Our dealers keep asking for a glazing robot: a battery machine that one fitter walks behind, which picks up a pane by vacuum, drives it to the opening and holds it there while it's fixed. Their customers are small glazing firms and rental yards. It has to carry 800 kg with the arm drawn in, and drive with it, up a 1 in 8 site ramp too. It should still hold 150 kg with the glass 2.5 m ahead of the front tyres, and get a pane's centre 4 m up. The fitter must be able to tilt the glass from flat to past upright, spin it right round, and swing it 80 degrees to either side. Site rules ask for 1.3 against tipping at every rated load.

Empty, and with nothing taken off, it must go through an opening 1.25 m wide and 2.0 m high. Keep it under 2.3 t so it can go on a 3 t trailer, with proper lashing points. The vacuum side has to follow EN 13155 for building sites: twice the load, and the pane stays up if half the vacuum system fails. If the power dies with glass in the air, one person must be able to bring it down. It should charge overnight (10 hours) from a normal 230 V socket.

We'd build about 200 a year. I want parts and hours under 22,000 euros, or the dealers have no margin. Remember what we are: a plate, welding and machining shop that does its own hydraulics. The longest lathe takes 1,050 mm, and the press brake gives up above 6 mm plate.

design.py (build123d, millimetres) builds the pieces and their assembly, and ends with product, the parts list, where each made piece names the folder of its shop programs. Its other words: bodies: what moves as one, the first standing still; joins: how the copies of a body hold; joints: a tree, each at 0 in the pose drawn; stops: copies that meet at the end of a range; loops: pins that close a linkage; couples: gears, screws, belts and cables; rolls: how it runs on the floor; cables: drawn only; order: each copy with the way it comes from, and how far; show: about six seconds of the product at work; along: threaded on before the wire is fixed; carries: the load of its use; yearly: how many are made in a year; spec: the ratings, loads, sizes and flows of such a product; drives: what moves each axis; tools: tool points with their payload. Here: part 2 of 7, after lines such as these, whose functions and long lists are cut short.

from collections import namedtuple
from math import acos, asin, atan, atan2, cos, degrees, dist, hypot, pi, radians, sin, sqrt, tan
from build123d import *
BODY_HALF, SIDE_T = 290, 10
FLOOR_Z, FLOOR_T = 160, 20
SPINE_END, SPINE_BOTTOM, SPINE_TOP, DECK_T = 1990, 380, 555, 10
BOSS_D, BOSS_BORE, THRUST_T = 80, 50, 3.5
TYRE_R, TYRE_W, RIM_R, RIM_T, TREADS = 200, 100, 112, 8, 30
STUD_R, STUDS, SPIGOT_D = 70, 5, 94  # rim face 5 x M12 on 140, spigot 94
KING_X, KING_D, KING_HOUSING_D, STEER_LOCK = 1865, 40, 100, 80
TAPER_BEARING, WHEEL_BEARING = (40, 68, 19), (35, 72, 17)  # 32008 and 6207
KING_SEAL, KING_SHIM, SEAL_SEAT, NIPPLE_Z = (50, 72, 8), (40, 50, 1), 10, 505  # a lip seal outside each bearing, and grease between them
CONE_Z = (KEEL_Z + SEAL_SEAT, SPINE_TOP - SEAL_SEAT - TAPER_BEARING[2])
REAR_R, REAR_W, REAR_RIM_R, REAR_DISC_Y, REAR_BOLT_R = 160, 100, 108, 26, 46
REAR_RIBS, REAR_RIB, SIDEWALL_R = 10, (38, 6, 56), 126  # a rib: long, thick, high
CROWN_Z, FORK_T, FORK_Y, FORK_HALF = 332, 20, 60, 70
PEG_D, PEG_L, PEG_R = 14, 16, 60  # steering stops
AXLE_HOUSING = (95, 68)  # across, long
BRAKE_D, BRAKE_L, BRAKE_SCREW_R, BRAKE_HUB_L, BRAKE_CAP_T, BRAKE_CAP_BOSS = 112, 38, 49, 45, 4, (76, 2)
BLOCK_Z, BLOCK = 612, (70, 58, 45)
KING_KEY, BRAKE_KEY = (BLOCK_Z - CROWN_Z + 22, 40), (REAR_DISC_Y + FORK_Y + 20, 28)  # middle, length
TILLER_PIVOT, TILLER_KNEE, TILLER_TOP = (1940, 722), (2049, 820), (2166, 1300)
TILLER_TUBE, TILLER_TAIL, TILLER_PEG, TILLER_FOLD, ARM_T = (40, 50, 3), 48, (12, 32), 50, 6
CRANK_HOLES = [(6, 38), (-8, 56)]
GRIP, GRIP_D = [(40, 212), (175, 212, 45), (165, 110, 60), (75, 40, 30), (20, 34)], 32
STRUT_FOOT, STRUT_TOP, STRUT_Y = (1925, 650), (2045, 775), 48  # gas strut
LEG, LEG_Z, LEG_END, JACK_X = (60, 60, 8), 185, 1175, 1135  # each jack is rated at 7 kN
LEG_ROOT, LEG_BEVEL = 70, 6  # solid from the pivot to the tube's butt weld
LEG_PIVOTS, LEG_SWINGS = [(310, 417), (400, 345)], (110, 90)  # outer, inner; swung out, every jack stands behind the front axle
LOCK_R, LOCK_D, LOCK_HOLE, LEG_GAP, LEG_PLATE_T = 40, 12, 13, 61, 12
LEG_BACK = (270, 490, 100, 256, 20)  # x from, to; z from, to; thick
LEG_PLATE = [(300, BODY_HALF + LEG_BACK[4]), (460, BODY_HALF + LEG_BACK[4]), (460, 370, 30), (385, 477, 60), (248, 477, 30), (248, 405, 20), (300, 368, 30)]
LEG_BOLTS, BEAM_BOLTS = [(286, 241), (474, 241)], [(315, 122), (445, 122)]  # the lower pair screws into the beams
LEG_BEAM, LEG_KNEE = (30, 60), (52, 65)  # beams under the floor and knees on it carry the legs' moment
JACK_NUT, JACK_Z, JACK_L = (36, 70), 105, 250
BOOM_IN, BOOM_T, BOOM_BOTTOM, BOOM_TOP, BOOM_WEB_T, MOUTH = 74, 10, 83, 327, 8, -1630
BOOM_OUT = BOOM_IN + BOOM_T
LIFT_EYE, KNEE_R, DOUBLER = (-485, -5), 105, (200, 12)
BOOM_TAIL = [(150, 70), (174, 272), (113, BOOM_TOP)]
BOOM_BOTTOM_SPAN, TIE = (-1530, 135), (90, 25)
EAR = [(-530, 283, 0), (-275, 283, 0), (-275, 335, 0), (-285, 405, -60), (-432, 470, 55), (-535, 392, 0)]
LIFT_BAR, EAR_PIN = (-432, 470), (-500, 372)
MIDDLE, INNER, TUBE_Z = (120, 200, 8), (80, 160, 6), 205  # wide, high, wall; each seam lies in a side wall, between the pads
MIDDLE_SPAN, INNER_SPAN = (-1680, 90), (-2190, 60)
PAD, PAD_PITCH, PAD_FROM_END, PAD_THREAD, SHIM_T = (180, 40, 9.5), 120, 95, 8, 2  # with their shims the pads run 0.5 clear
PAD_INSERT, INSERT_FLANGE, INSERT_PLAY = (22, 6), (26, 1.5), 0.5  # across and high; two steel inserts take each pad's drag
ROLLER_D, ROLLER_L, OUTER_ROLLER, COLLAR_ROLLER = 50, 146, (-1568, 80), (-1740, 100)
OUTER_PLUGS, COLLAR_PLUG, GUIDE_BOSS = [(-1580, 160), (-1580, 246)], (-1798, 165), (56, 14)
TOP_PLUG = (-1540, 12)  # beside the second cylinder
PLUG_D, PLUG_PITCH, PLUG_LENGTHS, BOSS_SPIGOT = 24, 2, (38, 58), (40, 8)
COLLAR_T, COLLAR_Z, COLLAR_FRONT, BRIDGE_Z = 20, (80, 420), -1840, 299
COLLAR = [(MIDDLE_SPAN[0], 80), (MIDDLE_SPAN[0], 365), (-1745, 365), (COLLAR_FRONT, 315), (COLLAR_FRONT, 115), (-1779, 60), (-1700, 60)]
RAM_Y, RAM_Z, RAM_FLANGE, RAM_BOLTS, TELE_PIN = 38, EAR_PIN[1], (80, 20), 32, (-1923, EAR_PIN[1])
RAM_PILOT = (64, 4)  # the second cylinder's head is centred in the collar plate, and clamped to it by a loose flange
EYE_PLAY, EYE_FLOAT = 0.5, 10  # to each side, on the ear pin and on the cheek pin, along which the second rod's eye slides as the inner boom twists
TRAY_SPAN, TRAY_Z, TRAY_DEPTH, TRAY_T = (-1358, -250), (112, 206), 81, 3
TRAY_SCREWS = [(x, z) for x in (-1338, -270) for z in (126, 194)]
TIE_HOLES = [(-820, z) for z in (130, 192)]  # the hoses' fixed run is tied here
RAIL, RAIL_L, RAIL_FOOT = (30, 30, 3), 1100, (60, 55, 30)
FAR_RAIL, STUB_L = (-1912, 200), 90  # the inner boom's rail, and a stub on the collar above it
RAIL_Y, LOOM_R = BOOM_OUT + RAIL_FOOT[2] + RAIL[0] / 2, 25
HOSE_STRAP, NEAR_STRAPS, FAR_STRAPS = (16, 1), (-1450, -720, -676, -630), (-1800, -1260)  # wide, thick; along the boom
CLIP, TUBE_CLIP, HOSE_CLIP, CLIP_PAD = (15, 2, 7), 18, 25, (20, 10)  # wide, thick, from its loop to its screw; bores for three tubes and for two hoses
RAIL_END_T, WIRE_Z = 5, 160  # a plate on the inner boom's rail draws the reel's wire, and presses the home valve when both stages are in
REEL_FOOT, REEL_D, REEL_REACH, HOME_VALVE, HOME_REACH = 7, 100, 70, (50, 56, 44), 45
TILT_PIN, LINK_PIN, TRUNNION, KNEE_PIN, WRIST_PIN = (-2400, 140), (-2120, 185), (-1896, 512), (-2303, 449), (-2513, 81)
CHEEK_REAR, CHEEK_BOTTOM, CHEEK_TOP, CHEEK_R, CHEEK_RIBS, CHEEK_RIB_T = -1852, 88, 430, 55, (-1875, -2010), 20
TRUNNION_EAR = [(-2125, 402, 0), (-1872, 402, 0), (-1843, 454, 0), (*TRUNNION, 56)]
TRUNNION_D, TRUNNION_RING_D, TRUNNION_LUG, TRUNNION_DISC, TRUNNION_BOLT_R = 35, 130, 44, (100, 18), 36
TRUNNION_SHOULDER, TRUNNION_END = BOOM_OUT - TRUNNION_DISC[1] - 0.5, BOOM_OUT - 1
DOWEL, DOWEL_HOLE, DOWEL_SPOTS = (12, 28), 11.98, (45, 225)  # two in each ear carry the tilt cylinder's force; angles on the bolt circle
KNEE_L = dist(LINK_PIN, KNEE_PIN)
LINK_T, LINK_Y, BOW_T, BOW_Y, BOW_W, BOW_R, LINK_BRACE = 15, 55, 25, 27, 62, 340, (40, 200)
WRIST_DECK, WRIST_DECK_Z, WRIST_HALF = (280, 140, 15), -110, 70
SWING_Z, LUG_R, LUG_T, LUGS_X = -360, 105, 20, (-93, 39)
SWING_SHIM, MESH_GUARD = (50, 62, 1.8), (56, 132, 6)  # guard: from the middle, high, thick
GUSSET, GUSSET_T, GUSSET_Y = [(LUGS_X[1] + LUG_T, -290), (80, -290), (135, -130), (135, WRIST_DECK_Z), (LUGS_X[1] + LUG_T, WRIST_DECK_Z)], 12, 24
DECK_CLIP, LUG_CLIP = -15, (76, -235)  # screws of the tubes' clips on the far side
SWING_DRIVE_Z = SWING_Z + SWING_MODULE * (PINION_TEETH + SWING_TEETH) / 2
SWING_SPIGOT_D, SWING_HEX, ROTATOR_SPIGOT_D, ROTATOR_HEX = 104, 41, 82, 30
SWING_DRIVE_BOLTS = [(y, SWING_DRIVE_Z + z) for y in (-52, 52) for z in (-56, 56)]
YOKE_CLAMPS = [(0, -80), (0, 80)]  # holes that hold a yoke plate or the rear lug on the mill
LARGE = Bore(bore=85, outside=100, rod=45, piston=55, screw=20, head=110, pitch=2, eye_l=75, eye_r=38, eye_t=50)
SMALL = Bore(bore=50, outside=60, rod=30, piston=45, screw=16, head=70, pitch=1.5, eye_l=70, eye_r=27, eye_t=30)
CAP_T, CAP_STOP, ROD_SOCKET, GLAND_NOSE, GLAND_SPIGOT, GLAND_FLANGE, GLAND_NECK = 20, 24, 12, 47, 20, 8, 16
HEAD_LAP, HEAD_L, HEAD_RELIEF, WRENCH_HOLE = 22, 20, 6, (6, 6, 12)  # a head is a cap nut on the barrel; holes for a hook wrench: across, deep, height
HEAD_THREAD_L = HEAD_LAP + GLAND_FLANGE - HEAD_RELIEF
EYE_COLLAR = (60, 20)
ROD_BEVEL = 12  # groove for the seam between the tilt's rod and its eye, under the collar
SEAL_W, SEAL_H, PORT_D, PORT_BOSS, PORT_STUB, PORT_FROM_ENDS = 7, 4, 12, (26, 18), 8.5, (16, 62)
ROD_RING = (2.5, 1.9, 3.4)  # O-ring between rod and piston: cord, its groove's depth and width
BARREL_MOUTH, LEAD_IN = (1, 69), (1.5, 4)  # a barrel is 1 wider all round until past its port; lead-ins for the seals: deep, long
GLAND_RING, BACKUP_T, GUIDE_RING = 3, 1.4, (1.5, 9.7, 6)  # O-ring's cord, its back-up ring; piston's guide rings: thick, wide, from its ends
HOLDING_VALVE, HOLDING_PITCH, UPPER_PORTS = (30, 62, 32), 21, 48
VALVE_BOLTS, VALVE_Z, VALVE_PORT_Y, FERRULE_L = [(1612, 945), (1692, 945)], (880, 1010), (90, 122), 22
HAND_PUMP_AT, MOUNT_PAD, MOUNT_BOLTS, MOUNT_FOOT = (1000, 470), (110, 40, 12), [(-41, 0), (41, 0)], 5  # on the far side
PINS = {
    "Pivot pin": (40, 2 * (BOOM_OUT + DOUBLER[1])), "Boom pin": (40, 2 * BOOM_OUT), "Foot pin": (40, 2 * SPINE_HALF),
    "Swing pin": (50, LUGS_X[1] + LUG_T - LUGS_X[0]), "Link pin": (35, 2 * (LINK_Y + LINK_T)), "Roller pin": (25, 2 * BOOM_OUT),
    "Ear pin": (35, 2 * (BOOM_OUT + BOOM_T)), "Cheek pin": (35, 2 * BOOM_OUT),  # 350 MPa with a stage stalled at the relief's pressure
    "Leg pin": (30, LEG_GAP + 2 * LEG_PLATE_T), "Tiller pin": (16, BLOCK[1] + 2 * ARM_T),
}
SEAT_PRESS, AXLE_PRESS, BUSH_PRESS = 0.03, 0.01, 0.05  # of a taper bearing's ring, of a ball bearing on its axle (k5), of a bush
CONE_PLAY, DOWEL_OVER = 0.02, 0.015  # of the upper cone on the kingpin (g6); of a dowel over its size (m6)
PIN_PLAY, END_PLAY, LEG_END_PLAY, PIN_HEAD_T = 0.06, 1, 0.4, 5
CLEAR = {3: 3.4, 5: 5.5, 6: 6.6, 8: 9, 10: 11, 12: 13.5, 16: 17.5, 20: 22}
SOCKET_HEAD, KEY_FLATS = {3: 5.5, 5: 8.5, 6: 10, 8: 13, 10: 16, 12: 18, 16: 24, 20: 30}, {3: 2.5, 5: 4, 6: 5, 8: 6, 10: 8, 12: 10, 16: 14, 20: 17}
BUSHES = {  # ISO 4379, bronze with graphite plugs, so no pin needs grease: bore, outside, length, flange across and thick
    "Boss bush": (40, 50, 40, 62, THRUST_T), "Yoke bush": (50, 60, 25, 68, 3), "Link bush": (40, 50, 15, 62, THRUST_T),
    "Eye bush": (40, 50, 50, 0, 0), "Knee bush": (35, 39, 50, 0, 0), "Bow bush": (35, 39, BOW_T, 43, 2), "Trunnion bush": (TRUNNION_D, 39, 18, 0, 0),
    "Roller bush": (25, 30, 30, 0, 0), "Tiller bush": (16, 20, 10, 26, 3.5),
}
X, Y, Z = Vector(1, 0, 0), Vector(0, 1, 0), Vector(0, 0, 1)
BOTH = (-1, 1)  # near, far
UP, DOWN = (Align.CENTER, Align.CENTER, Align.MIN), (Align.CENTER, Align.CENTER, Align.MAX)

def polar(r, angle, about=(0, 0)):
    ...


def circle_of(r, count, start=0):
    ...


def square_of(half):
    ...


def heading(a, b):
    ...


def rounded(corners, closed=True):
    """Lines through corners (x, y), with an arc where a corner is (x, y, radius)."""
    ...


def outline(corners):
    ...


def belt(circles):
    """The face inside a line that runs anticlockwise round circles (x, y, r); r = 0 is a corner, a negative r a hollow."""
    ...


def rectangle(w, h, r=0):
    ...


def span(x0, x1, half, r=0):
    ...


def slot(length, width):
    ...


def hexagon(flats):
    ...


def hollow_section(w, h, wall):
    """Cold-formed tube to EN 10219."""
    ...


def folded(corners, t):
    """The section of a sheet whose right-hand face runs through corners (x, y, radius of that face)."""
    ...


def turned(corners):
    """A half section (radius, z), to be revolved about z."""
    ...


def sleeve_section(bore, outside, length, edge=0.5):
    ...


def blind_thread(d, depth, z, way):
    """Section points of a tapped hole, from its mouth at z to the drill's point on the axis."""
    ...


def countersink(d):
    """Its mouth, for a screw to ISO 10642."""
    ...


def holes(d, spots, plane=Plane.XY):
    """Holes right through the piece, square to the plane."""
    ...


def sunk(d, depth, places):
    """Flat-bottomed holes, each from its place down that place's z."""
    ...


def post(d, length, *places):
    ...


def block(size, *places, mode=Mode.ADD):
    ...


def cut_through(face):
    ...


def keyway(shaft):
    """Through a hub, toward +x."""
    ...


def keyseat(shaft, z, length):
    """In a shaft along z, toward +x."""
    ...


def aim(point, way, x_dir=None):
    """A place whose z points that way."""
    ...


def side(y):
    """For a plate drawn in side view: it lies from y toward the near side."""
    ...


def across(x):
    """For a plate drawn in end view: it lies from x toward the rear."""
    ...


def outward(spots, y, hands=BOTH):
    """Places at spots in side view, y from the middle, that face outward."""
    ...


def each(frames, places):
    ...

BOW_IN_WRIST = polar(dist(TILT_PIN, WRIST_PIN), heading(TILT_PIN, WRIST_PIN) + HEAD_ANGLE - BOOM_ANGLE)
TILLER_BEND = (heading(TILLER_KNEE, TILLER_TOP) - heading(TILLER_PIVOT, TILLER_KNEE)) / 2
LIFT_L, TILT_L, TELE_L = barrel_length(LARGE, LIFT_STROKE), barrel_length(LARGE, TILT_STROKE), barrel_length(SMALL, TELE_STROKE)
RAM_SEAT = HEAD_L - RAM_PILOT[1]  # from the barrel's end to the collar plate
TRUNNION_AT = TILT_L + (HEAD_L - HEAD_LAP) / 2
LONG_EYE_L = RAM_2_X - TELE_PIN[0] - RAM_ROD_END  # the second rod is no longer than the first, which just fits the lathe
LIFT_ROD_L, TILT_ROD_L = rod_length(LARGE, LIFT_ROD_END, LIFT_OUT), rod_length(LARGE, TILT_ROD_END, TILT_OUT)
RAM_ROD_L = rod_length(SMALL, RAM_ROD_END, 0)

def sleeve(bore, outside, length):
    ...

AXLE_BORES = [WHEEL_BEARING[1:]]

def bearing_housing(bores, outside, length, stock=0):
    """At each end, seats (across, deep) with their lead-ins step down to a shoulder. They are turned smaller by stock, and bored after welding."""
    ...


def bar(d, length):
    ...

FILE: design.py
# ======== Steering and rear wheel

def make_crown():
    with BuildPart() as part:
        extrude(outline([(-FORK_HALF, -FORK_Y - FORK_T), (FORK_HALF, -FORK_Y - FORK_T), (FORK_HALF, 50, 45), (-FORK_HALF, 50, 30)]), amount=FORK_T)
        holes(KING_D + 0.4, [(0, 0)])
    return part.part


def make_kingpin():
    """z = 0 is the crown's underside. The lower seal runs on its shoulder and the lower cone is pressed on; the upper cone slides, and the steering block more freely."""
    r, seat, top = KING_D / 2, CONE_Z[0] - CROWN_Z, BLOCK_Z + BLOCK[2] - CROWN_Z - 1
    tight, snug, slip, shoulder = r + SEAT_PRESS / 2, r - CONE_PLAY / 2, r - PIN_PLAY / 2, KING_SEAL[0] / 2
    lower, upper = [z + TAPER_BEARING[2] - CROWN_Z for z in CONE_Z]
    with BuildPart() as part:
        revolve(turned([(0, 4), (r, 4), (r, FORK_T), (shoulder, FORK_T), (shoulder, seat - 1), (shoulder - 1, seat), (tight, seat), (tight, lower - 1), (snug, lower),
                        (snug, upper), (slip, upper + 1), (slip, top - 1), (r - 1, top), *blind_thread(10, 22, top, -1)]), Axis.Z)
        keyseat(KING_D, *KING_KEY)
    return part.part


def make_fork_arm():
    """The origin is on the axle."""
    top = CROWN_Z - REAR_R
    with BuildPart() as part:
        extrude(belt([(0, 0, 62), (FORK_HALF, top, 0), (-FORK_HALF, top, 0)]), amount=FORK_T)
        holes(WHEEL_BEARING[1] + 4, [(0, 0)])
        holes(6, circle_of(BRAKE_SCREW_R, 6, 30))
    return part.part


def make_axle_housing():
    """Its seats are K7. With the axle's k5, a C3 bearing loses about 10 um of its clearance of 15 to 33."""
    return bearing_housing(AXLE_BORES, *AXLE_HOUSING)


def make_rear_axle():
    """z = 0 is the wheel's seat; z runs to the near side."""
    r, inner, outer = (WHEEL_BEARING[0] + AXLE_PRESS) / 2, REAR_DISC_Y + FORK_Y - AXLE_HOUSING[1], REAR_DISC_Y + FORK_Y
    end = outer + BRAKE_HUB_L - 1
    with BuildPart() as part:
        revolve(turned([(0, -8), (29, -8), (29.95, -7), (29.95, 0), (60, 0), (60, 14), (22, 14), (22, inner), (r, inner), (r, outer - 2), (r - 1, outer - 1),
                        (15, outer - 1), (15, end - 1), (14, end), *blind_thread(8, 18, end, -1)]), Axis.Z)
        holes(12, circle_of(REAR_BOLT_R, STUDS))
        keyseat(30, *BRAKE_KEY)
    return part.part


def make_bearing_spacer():
    return sleeve(WHEEL_BEARING[0] + 0.2, 44, AXLE_HOUSING[1] - 2 * WHEEL_BEARING[2])


def make_rear_tyre():
    w = REAR_W / 2
    half = [(REAR_RIM_R, w - 2), (SIDEWALL_R, w - 2), (SIDEWALL_R + 2, w), (REAR_R - 14, w, 15), (REAR_R, w - 12, 15)]
    with BuildPart() as part:
        revolve(turned(half + [(c[0], -c[1], *c[2:]) for c in half[::-1]]), Axis.Z)
    return part.part


def make_rear_rim():
    w, disc = REAR_W / 2 - 2, -REAR_DISC_Y
    with BuildPart() as part:
        revolve(turned([(30, disc), (30, disc - RIM_T), (REAR_RIM_R - 7, disc - RIM_T), (REAR_RIM_R - 7, -w), (REAR_RIM_R, -w),
                        (REAR_RIM_R, w), (REAR_RIM_R - 7, w), (REAR_RIM_R - 7, disc, 6)]), Axis.Z)
        block(REAR_RIB, *[Rot(0, 0, 360 * k / REAR_RIBS) * Pos(REAR_RIM_R - 5 - REAR_RIB[0] / 2, 0, disc) for k in range(REAR_RIBS)])
        holes(CLEAR[12], circle_of(REAR_BOLT_R, STUDS))
    return part.part


def make_brake():
    with BuildPart() as part:
        revolve(turned([(40, 0), (BRAKE_D / 2, 0), (BRAKE_D / 2, 10), (BRAKE_D / 2 - 1.5, 11), (BRAKE_D / 2, 12), (BRAKE_D / 2, BRAKE_L), (24, BRAKE_L), (24, 12), (40, 12)]), Axis.Z)
        holes(CLEAR[6], circle_of(BRAKE_SCREW_R, 6, 30))
    return part.part


def make_brake_rotor():
    with BuildPart() as part:
        revolve(turned([(15, 0), (22, 0), (22, FORK_T + 3), (38, FORK_T + 3), (38, FORK_T + 11.7), (22, FORK_T + 11.7), (22, BRAKE_HUB_L), (15, BRAKE_HUB_L)]), Axis.Z)
        keyway(30)
    return part.part


def make_brake_cap():
    d, h = BRAKE_CAP_BOSS
    with BuildPart() as part:
        revolve(turned([(0, 0), (BRAKE_D / 2, 0), (BRAKE_D / 2, BRAKE_CAP_T), (d / 2, BRAKE_CAP_T), (d / 2 - h, BRAKE_CAP_T + h), (0, BRAKE_CAP_T + h)]), Axis.Z)
        holes(CLEAR[6], circle_of(BRAKE_SCREW_R, 6, 30))
    return part.part


def make_kingpin_spacer():
    """The upper seal runs on it."""
    return sleeve(KING_D + 0.05, KING_SEAL[0], BLOCK_Z - SPINE_TOP + SEAL_SEAT)


def make_cone_spacer():
    """With its shim it takes the cap screw's pull, which so passes the rollers by."""
    return sleeve(KING_D + 0.2, KING_SHIM[1], CONE_Z[1] - CONE_Z[0] - TAPER_BEARING[2] - KING_SHIM[2])


def make_kingpin_seal():
    """Its rubber case is drawn into the seat, and its lip into the shaft."""
    shaft, seat, width = KING_SEAL
    with BuildPart() as part:
        revolve(turned([(shaft / 2 + 2, 0), (seat / 2 + 0.05, 0), (seat / 2 + 0.05, width), (shaft / 2 + 2, width), (shaft / 2 - 0.5, width / 2)]), Axis.Z)
    return part.part


def make_boot():
    """Ribbed rubber, gripping the spacer."""
    ribs = [c for k in range(5) for c in ((52 - 3 * k, 2 + 10 * k), (54 - 3 * k, 7 + 10 * k))]
    with BuildPart() as part:
        revolve(turned([(48, 2), *ribs, (36, 54), (23.7, 54), (23.7, 44), (34, 44)]), Axis.Z)
    return part.part


def make_steering_block():
    with BuildPart() as part:
        Box(*BLOCK, align=UP)
        holes(KING_D, [(0, 0)])
        keyway(KING_D)
    return part.part


def make_steering_arm():
    swing = [polar(-TILLER_PEG[1], heading(TILLER_PIVOT, TILLER_KNEE) - TILLER_FOLD * k / 2, TILLER_PIVOT) for k in range(3)]
    with BuildPart() as part:
        extrude(belt([(KING_X - 33, BLOCK_Z + 2, 0), (KING_X + 45, BLOCK_Z + 2, 0), (*STRUT_FOOT, 16), (*TILLER_PIVOT, 26),
                      (swing[2][0] + 2, swing[2][1] + 2, 20), (KING_X - 33, BLOCK_Z + BLOCK[2] - 4, 0)]), amount=ARM_T)
        with BuildSketch():
            SlotArc(Edge.make_three_point_arc(*swing), TILLER_PEG[0] + 0.4)
        extrude(amount=ARM_T, mode=Mode.SUBTRACT)
        holes(PINS["Tiller pin"][0], [TILLER_PIVOT])
        holes(6, [STRUT_FOOT])
    return part.part


def make_tiller_crank():
    """z = 0 is the pivot."""
    length = dist(TILLER_PIVOT, TILLER_KNEE)
    with BuildPart() as part:
        extrude(Pos(0, 0, -TILLER_TAIL) * hollow_section(*TILLER_TUBE), amount=TILLER_TAIL + length + 20)
        split(bisect_by=Plane((0, 0, length), z_dir=(sin(radians(TILLER_BEND)), 0, cos(radians(TILLER_BEND)))), keep=Keep.BOTTOM)
        holes(BUSHES["Tiller bush"][1], [(0, 0)], Plane.XZ)
        holes(TILLER_PEG[0], [(0, -TILLER_PEG[1])], Plane.XZ)
        holes(5, CRANK_HOLES, Plane.XZ)
    return part.part


def make_tiller_tube():
    with BuildPart() as part:
        extrude(Pos(0, 0, -20) * hollow_section(*TILLER_TUBE), amount=round(dist(TILLER_KNEE, TILLER_TOP)) + 20)
        split(bisect_by=Plane((0, 0, 0), z_dir=(-sin(radians(TILLER_BEND)), 0, cos(radians(TILLER_BEND)))), keep=Keep.TOP)
        holes(CLEAR[8], [(0, round(dist(TILLER_KNEE, TILLER_TOP)) - 25)], Plane.XZ)
    return part.part


def make_strut_lug():
    with BuildPart() as part:
        extrude(belt([(*STRUT_TOP, 12), (*polar(42, heading(TILLER_PIVOT, TILLER_KNEE) + 90, STRUT_TOP), 16)]), amount=STRUT_Y - 13 - TILLER_TUBE[1] / 2)
        holes(6, [STRUT_TOP])
    return part.part


def make_strut_bush():
    with BuildPart() as part:
        revolve(turned([(3.1, 0), (7, 0), (7, 7.8), (4.22, 7.8), (4.22, 18.2), (3.1, 18.2)]), Axis.Z)
    return part.part


def make_strut_tube():
    """x runs along the strut; z is the eye's axis."""
    with BuildPart() as part:
        Cylinder(8, 10)
        post(8, 10, across(6))
        post(18, 92, across(14))
        holes(8.5, [(0, 0)])
        sunk(8.1, 88, [across(106)])
    return part.part


def make_strut_rod():
    with BuildPart() as part:
        Cylinder(8, 10)
        post(8, 100, across(-106))
        holes(8.5, [(0, 0)])
    return part.part


def make_tiller_head():
    """Its stem goes into the tube; z = 0 is the tube's end, +x the operator's side."""
    rows = [(0, 0, 64, 66), (70, 2, 96, 84), (150, 6, 128, 104), (185, 8, 140, 112)]
    with BuildPart() as part:
        loft([Pos(x + 6, 0, z) * rectangle(w, d, 14) for z, x, w, d in rows])
        loft([Pos(x, 0, z) * rectangle(w, d, 18) for z, x, w, d in ((180, -4, 100, 108), (235, -2, 104, 116), (268, 0, 92, 104))])
        block((TILLER_TUBE[0] - 6.4, TILLER_TUBE[1] - 12, 45), (0, 0, -45))
        block((TILLER_TUBE[0] - 12, TILLER_TUBE[1] - 6.4, 45), (0, 0, -45))
        for hand in BOTH:
            grip = Plane.YZ * rounded([(hand * y, *rest) for y, *rest in GRIP], closed=False)
            sweep(Plane((0, hand * GRIP[0][0], GRIP[0][1]), z_dir=Y) * Face(Wire.make_circle(GRIP_D / 2)), grip)
        extrude([place * Rot(0, 0, 90 + 25 * hand) * slot(40, 12) for hand, place in zip(BOTH, outward([(-14, 118)], 40))], amount=12)  # horn buttons
        holes(CLEAR[8], [(0, -25)], Plane.XZ)
    return part.part


def make_butterfly():
    with BuildPart() as part:
        extrude(side(80) * outline([(-40, -20, 14), (0, -34, 20), (36, -14, 12), (46, 38, 6), (4, 21, 20), (-42, 36, 6)]), amount=21.5)
        holes(GRIP_D, [(0, 0)], Plane.XZ)
    return part.part


def make_belly_button():
    with BuildPart() as part:
        extrude(rectangle(104, 116, 22), amount=22)
        fillet(part.edges().group_by(Axis.Z)[-1], 16)
    return part.part


# ======== Legs

def leg(pivot_x):
    """The origin is on the pivot."""
    with BuildPart() as part:
        extrude(across(LEG_ROOT) * hollow_section(*LEG), amount=LEG_END - pivot_x - LEG_ROOT)
        holes(JACK_NUT[0] + 0.2, [(JACK_X - pivot_x, 0)])
    return part.part


def make_outer_leg():
    return leg(LEG_PIVOTS[0][0])


def make_inner_leg():
    return leg(LEG_PIVOTS[1][0])


def make_leg_end():
    with BuildPart() as part:
        extrude(rectangle(LEG[0] - 2, LEG[1] - 2, 2 * LEG[2] - 1), amount=3)
    return part.part


def make_leg_root():
    """Bevelled, so that the tube is welded right through."""
    r = LEG[0] / 2
    with BuildPart() as part:
        extrude(belt([(0, 0, r), (LEG_ROOT, -r, 0), (LEG_ROOT, r, 0)]), amount=LEG[1] / 2, both=True)
        chamfer(part.edges().group_by(Axis.X)[-1], LEG_BEVEL)
        holes(PINS["Leg pin"][0], [(0, 0)])
        holes(LOCK_HOLE, [(LOCK_R, 0)])
    return part.part


def make_jack_nut():
    return sleeve(20, *JACK_NUT)


def make_leg_plate():
    locks = [polar(LOCK_R, angle, pivot) for pivot, swing in zip(LEG_PIVOTS, LEG_SWINGS) for angle in (0, swing / 2, swing)]
    with BuildPart() as part:
        extrude(outline(LEG_PLATE), amount=LEG_PLATE_T)
        holes(PINS["Leg pin"][0] + 0.2, LEG_PIVOTS)
        holes(LOCK_HOLE, locks)
    return part.part


def make_leg_stop():
    return bar(PEG_D, LEG_GAP)


def make_leg_back():
    x0, x1, z0, z1, t = LEG_BACK
    with BuildPart() as part:
        extrude(outline([(x0, z0, 6), (x1, z0, 6), (x1, z1, 6), (x0, z1, 6)]), amount=t)
        holes(CLEAR[10], LEG_BOLTS)
        holes(CLEAR[16], BEAM_BOLTS)
    return part.part


def make_leg_beam():
    """z runs across the machine, from its near side; y = 0 is the floor's underside."""
    (w, h), length, y = LEG_BEAM, 2 * BODY_HALF, BEAM_BOLTS[0][1] - FLOOR_Z
    with BuildPart() as part:
        block((w, h, length), (0, -h / 2, 0))
        for z, inward in ((0, 1), (length, -1)):
            revolve(Pos(0, y) * turned([(0, z), *blind_thread(16, 35, z, inward)]), Axis((0, y, 0), Z), mode=Mode.SUBTRACT)
    return part.part


def make_leg_knee():
    """The origin is the corner between floor and side; it is cut back for their weld."""
    w, h = LEG_KNEE
    with BuildPart() as part:
        extrude(outline([(8, 0), (w, 0), (w, 25), (15, h), (0, h), (0, 8)]), amount=LEG_BEAM[0])
    return part.part


def make_lock_pin():
    r, length = LOCK_D / 2, PINS["Leg pin"][1] + 6
    with BuildPart() as part:
        revolve(turned([(0, -length), (r - 2, -length), (r, 4 - length), (r, 0), (11, 0), (11, 43), (9, 45), (0, 45)]), Axis.Z)
    return part.part


def make_jack_screw():
    """With its swivel foot; z = 0 is the sole."""
    with BuildPart() as part:
        revolve(turned([(0, 0), (34, 0), (34, 5), (26, 16, 15), (14, 22), (14, 45), (10, 45), (10, JACK_L - 14), (0, JACK_L - 14)]), Axis.Z)
        block((12, 12, 13.5), (0, 0, JACK_L - 14))
        sunk(6, 14, [Pos(0, 0, JACK_L - 0.5)])
    return part.part


def make_handwheel():
    with BuildPart() as part:
        Cylinder(13, 16, align=UP)
        revolve(turned([(24, 7, 4), (34, 7, 4), (34, 17, 4), (24, 17, 4)]), Axis.Z)
        block((16, 8, 5), *[Rot(0, 0, angle) * Pos(19, 0, 9.5) for angle in (30, 150, 270)])
        extrude(rectangle(12.1, 12.1), amount=14, mode=Mode.SUBTRACT)
        holes(CLEAR[6], [(0, 0)])
    return part.part


# ======== Outer boom

def make_boom_side():
    roller = (*OUTER_ROLLER, 34)
    hollows = [(-1500, BOOM_BOTTOM - 40, -40), (-650, BOOM_BOTTOM - 60, -60), (*LIFT_EYE, 58), (-330, -18, -80), (-168, 17, -45)]
    with BuildPart() as part:
        extrude(belt([(0, 0, KNEE_R), *[(*c, 0) for c in BOOM_TAIL], (MOUTH, BOOM_TOP, 0), (MOUTH - 10, 100, 0), roller, *hollows]), amount=BOOM_T)
        holes(40, [(0, 0), LIFT_EYE])
        holes(25, [OUTER_ROLLER])
        holes(BOSS_SPIGOT[0] + 0.4, OUTER_PLUGS)
        holes(6, TRAY_SCREWS)
    return part.part


def make_boom_top():
    with BuildPart() as part:
        extrude(span(MOUTH, BOOM_TAIL[2][0] - 8, BOOM_IN), amount=BOOM_WEB_T)
        holes(BOSS_SPIGOT[0] + 0.4, [TOP_PLUG])
    return part.part


def make_boom_bottom():
    with BuildPart() as part:
        extrude(span(*BOOM_BOTTOM_SPAN, BOOM_IN), amount=BOOM_WEB_T)
    return part.part


def make_boom_tail():
    low, knee, high = [(x - 3, z - 2) for x, z in BOOM_TAIL]
    with BuildPart() as part:
        extrude(Plane.XZ * folded([(low[0] + 1, low[1] + 12), (*knee, 12), (high[0] + 4, high[1] - 3)], 5), amount=BOOM_IN, both=True)
    return part.part


def make_mouth_tie():
    with BuildPart() as part:
        extrude(span(0, TIE[0], BOOM_OUT - BOOM_T), amount=TIE[1])
    return part.part


def make_doubler():
    with BuildPart() as part:
        Cylinder(DOUBLER[0] / 2, DOUBLER[1], align=UP)
        holes(40, [(0, 0)])
        holes(12, circle_of(62, 2))
    return part.part


def make_rod_boss():
    return sleeve(40, 70, BOOM_IN - LARGE.eye_t / 2 - 0.5)


def make_ear():
    with BuildPart() as part:
        extrude(belt(EAR), amount=BOOM_T)
        holes(PINS["Ear pin"][0], [EAR_PIN])
    return part.part


def make_lifting_bar():
    return bar(36, 2 * BOOM_OUT)


def make_guide_boss():
    """z = 0 lies on the plate."""
    bore, spigot, r, (depth, top) = PLUG_D / 2, BOSS_SPIGOT[0] / 2, GUIDE_BOSS[0] / 2, (BOSS_SPIGOT[1], GUIDE_BOSS[1])
    with BuildPart() as part:
        revolve(turned([(bore + 0.5, -depth), (spigot - 0.5, -depth), (spigot, 0.5 - depth), (spigot, 0), (r, 0), (r, top - 1.5), (r - 1.5, top), (bore + 0.5, top),
                        (bore, top - 0.5), (bore, 0.5 - depth)]), Axis.Z)
    return part.part


def guide_plug(length):
    """Screwed in until its tip, at z = 0, almost touches the sliding tube."""
    r = PLUG_D / 2
    with BuildPart() as part:
        revolve(turned([(0, 0), (r - 3, 0), (r - 2, 1), (r - 2, 8), (r, 10), (r, length - 2), (r - 2, length), (0, length)]), Axis.Z)
        sunk(4, 8, [Pos(x, y, length) for x, y in circle_of(6, 2)])  # for a pin wrench
    return part.part


def make_short_plug():
    return guide_plug(PLUG_LENGTHS[0])


def make_long_plug():
    return guide_plug(PLUG_LENGTHS[1])


def make_roller():
    bore, seat, r = 13.5, BUSHES["Roller bush"][1] / 2, ROLLER_D / 2
    depth = BUSHES["Roller bush"][2]
    with BuildPart() as part:
        revolve(turned([(seat + 0.5, 0), (r - 1, 0), (r, 1), (r, ROLLER_L - 1), (r - 1, ROLLER_L), (seat + 0.5, ROLLER_L), (seat, ROLLER_L - 0.5), (seat, ROLLER_L - depth),
                        (bore, ROLLER_L - depth), (bore, depth), (seat, depth), (seat, 0.5)]), Axis.Z)
    return part.part


def make_tray():
    wall = -BOOM_OUT - TRAY_DEPTH
    with BuildPart() as part:
        extrude(across(TRAY_SPAN[0]) * folded([(wall, TRAY_Z[1]), (wall, TRAY_Z[0], 2 * TRAY_T), (-BOOM_OUT - 2, TRAY_Z[0])], TRAY_T), amount=TRAY_SPAN[1] - TRAY_SPAN[0])
        holes(CLEAR[6], TRAY_SCREWS + TIE_HOLES, Plane.XZ)
    return part.part


def spacer(bore, outside, length):
    with BuildPart() as part:
        Cylinder(outside / 2, length, align=UP)
        holes(bore, [(0, 0)])
    return part.part


def make_tray_spacer():
    return spacer(8, 14, TRAY_DEPTH - TRAY_T)


def eye_spacer(inner, hand, play):
    """Keeps a telescope cylinder's eye in place on its pin."""
    return spacer(36, 44, inner + hand * RAM_Y - SMALL.eye_t / 2 - play)


def make_short_ear_spacer():
    return eye_spacer(BOOM_OUT, -1, EYE_PLAY)


def make_long_ear_spacer():
    return eye_spacer(BOOM_OUT, 1, EYE_PLAY)


def make_short_cheek_spacer():
    return eye_spacer(BOOM_IN, -1, EYE_FLOAT)


def make_long_cheek_spacer():
    return eye_spacer(BOOM_IN, 1, EYE_FLOAT)


# ======== Telescope

def pad_places(tube, end, tops):
    """On top, underneath and on both sides of a tube's tail; those on the sides lie in pairs by the corners, and take the boom's twist."""
    w, h, x = tube[0] / 2, tube[1] / 2, end - PAD_FROM_END
    reach = h - 2 * tube[2] - PAD[1] / 2
    return [*[aim((x, y, TUBE_Z + h), Z) for y in tops], aim((x, 0, TUBE_Z - h), -Z), *outward([(x, TUBE_Z - reach), (x, TUBE_Z + reach)], w)]


MIDDLE_PADS, INNER_PADS = pad_places(MIDDLE, MIDDLE_SPAN[1], (-22, 22)), pad_places(INNER, INNER_SPAN[1], (0,))
PAD_SCREWS = [(x * PAD_PITCH / 2, 0) for x in BOTH]


def boom_tube(size, ends, pads, cross_hole=None):
    with BuildPart() as part:
        extrude(across(ends[0]) * Pos(0, TUBE_Z) * hollow_section(*size), amount=ends[1] - ends[0])
        sunk(PAD_THREAD, size[2], each(pads, PAD_SCREWS))
        if cross_hole:
            holes(60.2, [cross_hole], Plane.XZ)
    return part.part


def make_middle_tube():
    return boom_tube(MIDDLE, MIDDLE_SPAN, MIDDLE_PADS)


def make_inner_tube():
    return boom_tube(INNER, INNER_SPAN, INNER_PADS, LINK_PIN)


def make_wear_pad():
    with BuildPart() as part:
        extrude(rectangle(*PAD[:2], 6), amount=PAD[2])
        holes(PAD_INSERT[0] + INSERT_PLAY, PAD_SCREWS)
        sunk(INSERT_FLANGE[0] + INSERT_PLAY, PAD[2] - PAD_INSERT[1] + INSERT_FLANGE[1], [Pos(*spot, PAD[2]) for spot in PAD_SCREWS])
    return part.part


def make_pad_insert():
    """Countersunk for ISO 10642. Its screw clamps it through the shims to the tube, and its flange holds the pad down."""
    body, rim, top = PAD_INSERT[0] / 2, INSERT_FLANGE[0] / 2, PAD_INSERT[1]
    hole, sink, neck = CLEAR[PAD_THREAD] / 2, countersink(PAD_THREAD) / 2, top - INSERT_FLANGE[1]
    with BuildPart() as part:
        revolve(turned([(hole, 0), (body - 0.5, 0), (body, 0.5), (body, neck), (rim, neck), (rim, top), (sink, top), (hole, top - sink + hole)]), Axis.Z)
    return part.part


def make_pad_shim():
    """Two lie under each pad of the middle tube and one under each of the inner tube; the fitter makes up any thickness within 2 of that, to suit the tubes."""
    with BuildPart() as part:
        extrude(rectangle(*PAD[:2], 6), amount=SHIM_T)
        holes(CLEAR[PAD_THREAD], PAD_SCREWS)
    return part.part


def make_collar_plate():
    """Round the middle tube's mouth; both telescope cylinders are fixed to it."""
    with BuildPart() as part:
        extrude(Pos(0, sum(COLLAR_Z) / 2) * rectangle(2 * BOOM_OUT, COLLAR_Z[1] - COLLAR_Z[0]), amount=COLLAR_T)
        cut_through(Pos(0, TUBE_Z) * rectangle(MIDDLE[0] + 0.3, MIDDLE[1] + 0.3, 2 * MIDDLE[2]))
        holes(RAM_PILOT[0], [(-RAM_Y, RAM_Z)])
        holes(8, [(x - RAM_Y, z + RAM_Z) for x, z in square_of(RAM_BOLTS)])
        holes(CLEAR[16], [(RAM_Y, RAM_Z)])
    return part.part


def make_collar_side():
    with BuildPart() as part:
        extrude(outline(COLLAR), amount=BOOM_T)
        holes(25, [COLLAR_ROLLER])
        holes(BOSS_SPIGOT[0] + 0.4, [COLLAR_PLUG])
    return part.part


def make_collar_bridge():
    with BuildPart() as part:
        extrude(span(COLLAR_FRONT, MIDDLE_SPAN[0] - 10, BOOM_IN), amount=BOOM_WEB_T)
        holes(BOSS_SPIGOT[0] + 0.4, [(COLLAR_PLUG[0], 0)])
    return part.part


def make_cheek():
    with BuildPart() as part:
        extrude(belt([(*TILT_PIN, CHEEK_R), (CHEEK_REAR, CHEEK_BOTTOM, 0), (CHEEK_REAR, CHEEK_TOP, 0), (-2045, CHEEK_TOP, 0)]), amount=BOOM_T)
        holes(40, [TILT_PIN, LINK_PIN])
        holes(PINS["Cheek pin"][0], [TELE_PIN])
    return part.part


def make_cheek_rib():
    with BuildPart() as part:
        extrude(Pos(0, TUBE_Z) * rectangle(2 * BOOM_IN, INNER[1] + 50), amount=CHEEK_RIB_T)
        cut_through(Pos(0, TUBE_Z) * rectangle(INNER[0] + 0.3, INNER[1] + 0.3, 2 * INNER[2]))
    return part.part


def make_rail_foot():
    with BuildPart() as part:
        extrude(rectangle(*RAIL_FOOT[:2], 3), amount=RAIL_FOOT[2])
    return part.part


def rail(length):
    with BuildPart() as part:
        extrude(across(0) * hollow_section(*RAIL), amount=length)
    return part.part


def make_hose_rail():
    return rail(RAIL_L)


def make_hose_stub():
    return rail(STUB_L)


def make_rail_end():
    """The origin is on the rail's axis."""
    half, wire = RAIL[0] / 2, WIRE_Z - FAR_RAIL[1]
    with BuildPart() as part:
        extrude(outline([(-half, wire - 12, 6), (half, wire - 12, 6), (half, half, 6), (-half, half, 6)]), amount=RAIL_END_T)
        holes(6, [(0, wire)])
    return part.part


def make_reel():
    """Reads how far the stages are out, and the boom's angle. The origin lies between its screws, and its wire leaves along +x."""
    spots = [(0, z - WIRE_Z) for _, z in TRAY_SCREWS[2:]]
    with BuildPart() as part:
        extrude(belt([(*spots[0], 10), (REEL_REACH, 0, REEL_D / 2), (*spots[1], 10)]), amount=REEL_FOOT)
        post(REEL_D - 2, 56, (REEL_REACH, 0, 0))
        post(14, REEL_D / 2 + 10, aim((REEL_REACH, 0, RAIL_Y - BOOM_OUT), X))
        holes(CLEAR[6], spots)
    return part.part


HOME_PORTS = [aim((-HOME_VALVE[0] / 2, y, RAIL_Y - BOOM_OUT - MOUNT_PAD[2]), -X) for y in (-14, 14)]


def make_home_valve():
    """Its plunger, along +x, is drawn pressed: the valve is then open, and its spring shuts it as soon as a stage goes out."""
    with BuildPart() as part:
        extrude(Rot(0, 0, 90) * rectangle(*MOUNT_PAD[:2], 6), amount=MOUNT_FOOT)
        extrude(rectangle(*HOME_VALVE[:2], 3), amount=HOME_VALVE[2])
        post(14, HOME_REACH, aim((0, 0, HOME_PORTS[0].position.Z), X))
        post(17, FERRULE_L, *HOME_PORTS)
        holes(CLEAR[8], [(y, x) for x, y in MOUNT_BOLTS])
    return part.part


def make_clip_pad():
    with BuildPart() as part:
        extrude(rectangle(CLIP_PAD[0], CLIP_PAD[0], 3), amount=CLIP_PAD[1])
        holes(6, [(0, 0)])
    return part.part


def clip_centre(bore):
    """From a clip's screw, on the face that it lies on, to the middle of its loop; the lines run along x."""
    return 0, bore / 2 + CLIP[1] + CLIP[2], bore / 2 + CLIP[1]

def clip(bore):
    (width, t, _), (_, reach, r) = CLIP, clip_centre(bore)
    with BuildPart() as part:
        post(2 * r, width, aim((-width / 2, reach, r), X))
        extrude(outline([(-width / 2, -8, 4), (width / 2, -8, 4), (width / 2, reach), (-width / 2, reach)]), amount=t)
        holes(bore, [(reach, r)], Plane.YZ)
        holes(CLEAR[6], [(0, 0)])
    return part.part


def make_hose_strap():
    """Round a rail and the hoses on it; the origin is on the rail's axis."""
    (width, t), corner = HOSE_STRAP, RAIL[0] / 2 - 2 * RAIL[2]
    band = lambda more: belt([(-corner, -corner, 2 * RAIL[2] + more), (corner, -corner, 2 * RAIL[2] + more), (0, RAIL[1] / 2 + LOOM_R, LOOM_R + more)])
    with BuildPart() as part:
        extrude(band(t), amount=width / 2, both=True)
        cut_through(band(0))
    return part.part


def make_link_boss():
    return sleeve(40, 60, 2 * LINK_Y - 1)


def make_trunnion_ear():
    with BuildPart() as part:
        extrude(belt(TRUNNION_EAR), amount=BOOM_T)
        holes(CLEAR[10], [polar(TRUNNION_BOLT_R, 90 * k, TRUNNION) for k in range(4)])
        holes(DOWEL_HOLE, [polar(TRUNNION_BOLT_R, angle, TRUNNION) for angle in DOWEL_SPOTS])
    return part.part


def make_trunnion_disc():
    with BuildPart() as part:
        revolve(sleeve_section(BUSHES["Trunnion bush"][1], *TRUNNION_DISC), Axis.Z)
        holes(10, circle_of(TRUNNION_BOLT_R, 4))
        holes(DOWEL_HOLE, [polar(TRUNNION_BOLT_R, angle) for angle in DOWEL_SPOTS])
    return part.part


def make_trunnion_dowel():
    """ISO 8734, m6."""
    r, length = (DOWEL[0] + DOWEL_OVER) / 2, DOWEL[1]
    with BuildPart() as part:
        revolve(turned([(0, 0), (r - 0.5, 0), (r, 1.6), (r, length - 1.6), (r - 0.5, length), (0, length)]), Axis.Z)
    return part.part


# ======== Cylinders: z = 0 is where the barrel starts, ports face +x

def port_heights(length):
    return PORT_FROM_ENDS[0], length - PORT_FROM_ENDS[1]


def barrel_mouth(size):
    """Section points (radius, depth under the barrel's end): a lead-in, the gland's seat, and a cone of 15 degrees into the bore."""
    r, (wider, depth) = size.bore / 2, BARREL_MOUTH
    return [(r + wider + LEAD_IN[0], 0), (r + wider, LEAD_IN[1]), (r + wider, depth), (r, depth + wider / tan(radians(15)))]


def thread_chamfer(size):
    return size.pitch - 0.5


def barrel(size, length):
    """Honed, H8. The piston's seal passes the port untouched, in the wider mouth. The gland's seat and the head's thread are cut in one set-up, and no seam lies near them."""
    mouth, edge = [(r, length - depth) for r, depth in barrel_mouth(size)], thread_chamfer(size)
    with BuildPart() as part:
        revolve(turned([(size.bore / 2, 0), (size.outside / 2, 0), (size.outside / 2, length - edge), (size.outside / 2 - edge, length), *mouth]), Axis.Z)
        sunk(PORT_D, size.outside / 2, [aim((size.outside / 2, 0, z), X) for z in port_heights(length)])
    return part.part


def make_lift_barrel():
    return barrel(LARGE, LIFT_L)


def make_tilt_barrel():
    return barrel(LARGE, TILT_L)


def make_ram_barrel():
    return barrel(SMALL, TELE_L)


def end_cap(size):
    """Its boss stops the piston clear of the port."""
    r, spigot, stop = size.outside / 2, size.bore / 2 - 0.1, size.bore / 2 - 7
    with BuildPart() as part:
        revolve(turned([(0, -CAP_T), (r - 2, -CAP_T), (r, 2 - CAP_T), (r, -3), (r - 3, 0), (spigot, 0), (spigot, 5), (spigot - 1, 6), (stop, 6), (stop, CAP_STOP), (0, CAP_STOP)]), Axis.Z)
    return part.part


def make_large_end_cap():
    return end_cap(LARGE)


def make_small_end_cap():
    return end_cap(SMALL)


def head_bore(size, threaded=True):
    """Section points (radius, z) from the thread's mouth to the lip's face; z = 0 is the barrel's end. The lip presses the gland's flange, and stays clear of its neck."""
    thread, relief, lip = (size.outside - size.pitch * (not threaded)) / 2, size.outside / 2 + 0.25, (size.rod + GLAND_NECK + 1) / 2
    return [(thread, -HEAD_LAP), (thread, HEAD_THREAD_L - HEAD_LAP), (relief, HEAD_THREAD_L - HEAD_LAP), (relief, GLAND_FLANGE), (lip, GLAND_FLANGE), (lip, HEAD_L)]


def head_section(size, threaded=True):
    r, pilot = size.head / 2, RAM_PILOT[0] / 2 - 0.1
    face = [(r, RAM_SEAT), (pilot, RAM_SEAT), (pilot, HEAD_L - 1), (pilot - 1, HEAD_L)] if size == SMALL else [(r, HEAD_L - 1), (r - 1, HEAD_L)]
    return turned([(r - 0.5, -HEAD_LAP), (r, 0.5 - HEAD_LAP), *face, *head_bore(size, threaded)[::-1]])


def head(size):
    d, depth, z = WRENCH_HOLE
    with BuildPart() as part:
        revolve(head_section(size), Axis.Z)
        sunk(d, depth, [aim((hand * size.head / 2, 0, z), hand * X) for hand in BOTH])
    return part.part


def make_lift_head():
    return head(LARGE)


def make_ram_head():
    return head(SMALL)


def trunnion_outline(reach):
    return Face(Wire.make_circle(TRUNNION_RING_D / 2)) + rectangle(TRUNNION_LUG, 2 * reach)


def make_trunnion_head():
    """Head and both trunnions are one piece. The gland's flange is faced to suit, so that it comes tight with the trunnions square to the ports."""
    with BuildPart() as part:
        extrude(Pos(0, 0, -HEAD_LAP) * trunnion_outline(TRUNNION_SHOULDER), amount=HEAD_LAP + HEAD_L)
        post(TRUNNION_D - PIN_PLAY, TRUNNION_END - TRUNNION_SHOULDER, *outward([(0, TRUNNION_AT - TILT_L)], TRUNNION_SHOULDER))
        chamfer(part.edges().group_by(Axis.Y)[0] + part.edges().group_by(Axis.Y)[-1], 1)
        revolve(turned([(0, -HEAD_LAP), *head_bore(LARGE), (0, HEAD_L)]), Axis.Z, mode=Mode.SUBTRACT)
    return part.part


GLAND_TOP = HEAD_L + 4
ROD_SEAL_Z, WIPER_Z, GLAND_RING_Z = 1, GLAND_TOP - 10, -GLAND_SPIGOT / 2
GLAND_GROOVE = (GLAND_RING_Z - 2, GLAND_RING_Z + 2 + BACKUP_T)


def gland_seat(size):
    return size.bore + 2 * BARREL_MOUTH[0]


def gland(size):
    """z = 0 is the barrel's end. Grooves for the O-ring and its back-up ring outside, for the rod seal and the wiper inside; the mouth is relieved for the wiper's lip."""
    rod, spigot, flange, neck = size.rod / 2 + 0.05, (gland_seat(size) - PIN_PLAY) / 2, (size.outside - size.pitch - 0.5) / 2, (size.rod + GLAND_NECK) / 2
    bottom, nose, groove, (low, high) = -GLAND_SPIGOT - GLAND_NOSE, size.bore / 2 - 5, gland_seat(size) / 2 - 2.4, GLAND_GROOVE
    outside = [(rod, bottom), (nose, bottom), (nose, -GLAND_SPIGOT), (spigot - 1, -GLAND_SPIGOT), (spigot, 2 - GLAND_SPIGOT), (spigot, low), (groove, low),
               (groove, high), (spigot, high), (spigot, 0), (flange, 0), (flange, GLAND_FLANGE), (neck, GLAND_FLANGE), (neck, GLAND_TOP - 1), (neck - 1, GLAND_TOP), (rod + 1.5, GLAND_TOP)]
    inside = [c for z, lip in ((WIPER_Z, rod + 1.5), (ROD_SEAL_Z, rod))
              for c in ((lip, z + SEAL_W), (size.rod / 2 + SEAL_H, z + SEAL_W), (size.rod / 2 + SEAL_H, z), (rod, z))]
    with BuildPart() as part:
        revolve(turned(outside + inside), Axis.Z)
    return part.part


def make_large_gland():
    return gland(LARGE)


def make_small_gland():
    return gland(SMALL)


def guide_heights(size):
    return GUIDE_RING[2], size.piston - GUIDE_RING[2] - GUIDE_RING[1]


def piston(size):
    """It runs on a guide ring at each side of its seal."""
    r, (first, second) = size.bore / 2 - 0.25, guide_heights(size)
    socket, hole, head = size.rod / 2 + 0.02, CLEAR[size.screw] / 2, SOCKET_HEAD[size.screw] / 2 + 1
    seat, ring_z = size.rod / 2 + ROD_RING[1], size.piston - ROD_SOCKET / 2 + 1
    rod_groove = [(socket, ring_z + ROD_RING[2] / 2), (seat, ring_z + ROD_RING[2] / 2), (seat, ring_z - ROD_RING[2] / 2), (socket, ring_z - ROD_RING[2] / 2)]
    grooves = [c for z, deep, wide in ((first, *GUIDE_RING[:2]), ((size.piston - SEAL_W) / 2, SEAL_H, SEAL_W), (second, *GUIDE_RING[:2]))
               for c in ((r, z), (size.bore / 2 - deep, z), (size.bore / 2 - deep, z + wide), (r, z + wide))]
    with BuildPart() as part:
        revolve(turned([(head, 0), (r - 1, 0), (r, 1), *grooves, (r, size.piston - 1), (r - 1, size.piston), (socket, size.piston), *rod_groove, (socket, size.piston - ROD_SOCKET),
                        (hole, size.piston - ROD_SOCKET), (hole, size.screw + 1), (head, size.screw + 1)]), Axis.Z)
    return part.part


def make_large_piston():
    return piston(LARGE)


def make_small_piston():
    return piston(SMALL)


def rod(size, length, bolted=False):
    """Chromed bar, f7; z = 0 is the piston's end, over which the seals are pushed."""
    r, depth = size.rod / 2, 2 * size.screw
    top = blind_thread(size.screw, depth, length, -1) if bolted else [(0, length)]
    with BuildPart() as part:
        revolve(turned([*blind_thread(size.screw, depth, 0, 1)[::-1], (r - LEAD_IN[0], 0), (r, LEAD_IN[1]), (r, length), *top]), Axis.Z)
    return part.part


def make_lift_rod():
    return rod(LARGE, LIFT_ROD_L)


def make_tilt_rod():
    """The pane hangs on its seam to the eye, which is laid in a bevel and dressed flush before the collar slides over it."""
    with BuildPart() as part:
        add(rod(LARGE, TILT_ROD_L))
        chamfer(part.edges().group_by(Axis.Z)[-1], ROD_BEVEL)
    return part.part


def make_first_rod():
    return rod(SMALL, RAM_ROD_L, bolted=True)


def make_second_rod():
    return rod(SMALL, RAM_ROD_L)


def eye(size, bore):
    neck = size.rod / 2 + 5
    with BuildPart() as part:
        extrude(belt([(0, 0, size.eye_r), (-neck, -size.eye_l, 0), (neck, -size.eye_l, 0)]), amount=size.eye_t)
        holes(bore, [(0, 0)])
    return part.part


def make_lift_eye():
    return eye(LARGE, BUSHES["Eye bush"][1])


def make_tilt_eye():
    return eye(LARGE, BUSHES["Knee bush"][1])


def make_eye_collar():
    return sleeve(LARGE.rod + 0.2, *EYE_COLLAR)


def make_ram_eye():
    return eye(SMALL, PINS["Ear pin"][0])


def make_long_eye():
    return eye(SMALL._replace(eye_l=LONG_EYE_L), PINS["Cheek pin"][0])


def make_ram_flange():
    with BuildPart() as part:
        extrude(rectangle(RAM_FLANGE[0], RAM_FLANGE[0], 8), amount=RAM_FLANGE[1])
        holes(SMALL.outside + 0.4, [(0, 0)])
        holes(CLEAR[8], square_of(RAM_BOLTS))
    return part.part


def make_port_boss():
    """Port M16 x 1.5, ISO 9974."""
    r, h = PORT_BOSS[0] / 2, PORT_BOSS[1]
    with BuildPart() as part:
        revolve(turned([(4, -3), (PORT_D / 2 - 0.1, -3), (PORT_D / 2 - 0.1, 0), (r, 0), (r, h), (8, h), (8, h - 11), (7.25, h - 11), (7.25, h - 14), (4, h - 15.2)]), Axis.Z)
    return part.part


def make_elbow():
    """z = 0 is the port's face; the hose leaves along +x."""
    with BuildPart() as part:
        post(16, PORT_STUB, (0, 0, -PORT_STUB))
        extrude(hexagon(22), amount=7)
        block((18, 18, 22), (0, 0, 7))
        extrude(across(9) * Pos(0, 19) * hexagon(19), amount=16)
        sunk(7, 24 + PORT_STUB, [Pos(0, 0, 24)])
        sunk(6, 25, [aim((25, 0, 19), X)])
    return part.part


def make_holding_valve():
    """Two counterbalance cartridges, each piloted by the other's hose. The outer unions take the hoses, the middle one the pipe to the cylinder's other port."""
    length, width, height = HOLDING_VALVE
    with BuildPart() as part:
        post(16, PORT_STUB, (0, 0, -PORT_STUB))
        extrude(rectangle(length, width, 3), amount=height)
        extrude([across(length / 2) * Pos(k * HOLDING_PITCH, 19) * hexagon(17) for k in (-1, 0, 1)], amount=10)
        extrude([Pos(0, hand * width / 4, height) * hexagon(17) for hand in BOTH], amount=8)
        sunk(7, 10 + PORT_STUB, [Pos(0, 0, 10)])
        sunk(6, 12, [aim((25, k * HOLDING_PITCH, 19), X) for k in (-1, 0, 1)])
    return part.part


SENSOR_PORTS = [aim((HOLDING_VALVE[0] / 2, hand * HOLDING_PITCH, UPPER_PORTS), X) for hand in BOTH]


def make_lift_valve():
    """A holding valve with a second storey: a gauge port to each side of the piston, and a poppet that a Bowden cable opens to the drain union between them."""
    length, width, height = HOLDING_VALVE
    with BuildPart() as part:
        add(make_holding_valve())
        extrude(Pos(0, 0, height) * rectangle(length, width, 3), amount=height)
        extrude(across(length / 2) * Pos(0, UPPER_PORTS) * hexagon(17), amount=10)
        extrude(Pos(0, 0, 2 * height) * hexagon(17), amount=8)
        sunk(12, 11, SENSOR_PORTS)
    return part.part


def make_load_sensor():
    return port_unit(19, 36, (13, 13, 14))


def ring(bore, outside, width):
    with BuildPart() as part:
        revolve(turned([(bore / 2, 0), (outside / 2, 0), (outside / 2, width), (bore / 2, width)]), Axis.Z)
    return part.part


def seal(d, way):
    """A lip seal in its groove, drawn into the face of diameter d that it runs on; way is 1 on a rod, -1 in a bore."""
    lip, heel, back = d / 2 - way * 0.75, d / 2 + way * 1.5, d / 2 + way * SEAL_H
    with BuildPart() as part:
        revolve(turned([(back, 0.1), (back, SEAL_W - 0.1), (heel, SEAL_W - 0.1), (lip, SEAL_W / 2), (heel, 0.1)]), Axis.Z)
    return part.part


def o_ring(bore, cord):
    with BuildPart() as part:
        Torus((bore + cord) / 2, cord / 2)
    return part.part


def backup_ring(size):
    return ring(gland_seat(size) - 4.8, gland_seat(size), BACKUP_T)


def guide_ring(size):
    return ring(size.bore - 2 * GUIDE_RING[0], size.bore - PIN_PLAY, GUIDE_RING[1] - 0.2)


# ======== Tilt links and wrist

def make_straight_link():
    with BuildPart() as part:
        extrude(belt([(0, 0, 42), (KNEE_L, 0, 32)]), amount=LINK_T)
        holes(BOSS_BORE, [(0, 0)])
        holes(PINS["Link pin"][0], [(KNEE_L, 0)])
    return part.part


def make_link_brace():
    return spacer(LINK_BRACE[0] - 10, LINK_BRACE[0], 2 * LINK_Y)


def make_bow_link():
    with BuildPart() as part:
        with BuildSketch():
            with BuildLine():
                spine = RadiusArc(WRIST_PIN, KNEE_PIN, BOW_R)
            SlotArc(spine, BOW_W)
        extrude(amount=BOW_T)
        holes(BUSHES["Bow bush"][1], [WRIST_PIN, KNEE_PIN])
    return part.part


def make_bow_tube():
    return sleeve(BUSHES["Bow bush"][1], 52, 2 * BOW_Y)


def make_wrist_ear():
    foot = WRIST_DECK_Z + WRIST_DECK[2]
    with BuildPart() as part:
        extrude(belt([(0, 0, 54), (*BOW_IN_WRIST, 36), (-WRIST_DECK[0] / 2, foot, 0), (WRIST_DECK[0] / 2 - 20, foot, 0)]), amount=LINK_T)
        holes(BOSS_D + 0.4, [(0, 0)])
        holes(PINS["Link pin"][0], [BOW_IN_WRIST])
    return part.part


def make_wrist_deck():
    edge = aim((DECK_CLIP, WRIST_HALF, WRIST_DECK[2] / 2), Y)
    with BuildPart() as part:
        extrude(rectangle(*WRIST_DECK[:2]), amount=WRIST_DECK[2])
        revolve(edge * turned([(0, 0), *blind_thread(6, 10, 0, -1)]), Axis(edge.position, Y), mode=Mode.SUBTRACT)
    return part.part


def lug_face():
    return belt([(0, SWING_Z, LUG_R), (WRIST_HALF, WRIST_DECK_Z, 0), (-WRIST_HALF, WRIST_DECK_Z, 0)])


def make_front_lug():
    with BuildPart() as part:
        extrude(lug_face(), amount=LUG_T)
        holes(PINS["Swing pin"][0], [(0, SWING_Z)])
        holes(SWING_SPIGOT_D, [(0, SWING_DRIVE_Z)])
        holes(10, SWING_DRIVE_BOLTS)
    return part.part


def make_rear_lug():
    with BuildPart() as part:
        extrude(lug_face(), amount=LUG_T)
        holes(PINS["Swing pin"][0], [(0, SWING_Z)])
        holes(CLEAR[6], [(y, SWING_Z + z) for y, z in YOKE_CLAMPS])
        holes(6, [LUG_CLIP])
    return part.part


def make_gusset():
    with BuildPart() as part:
        extrude(outline(GUSSET), amount=GUSSET_T)
    return part.part


def make_mesh_guard():
    """Closes the gears' mesh at the side, and holds the lugs apart while they are welded."""
    with BuildPart() as part:
        extrude(outline([(LUGS_X[0] + LUG_T, WRIST_DECK_Z - MESH_GUARD[1]), (LUGS_X[1], WRIST_DECK_Z - MESH_GUARD[1]), (LUGS_X[1], WRIST_DECK_Z), (LUGS_X[0] + LUG_T, WRIST_DECK_Z)]),
                amount=MESH_GUARD[2])
    return part.part
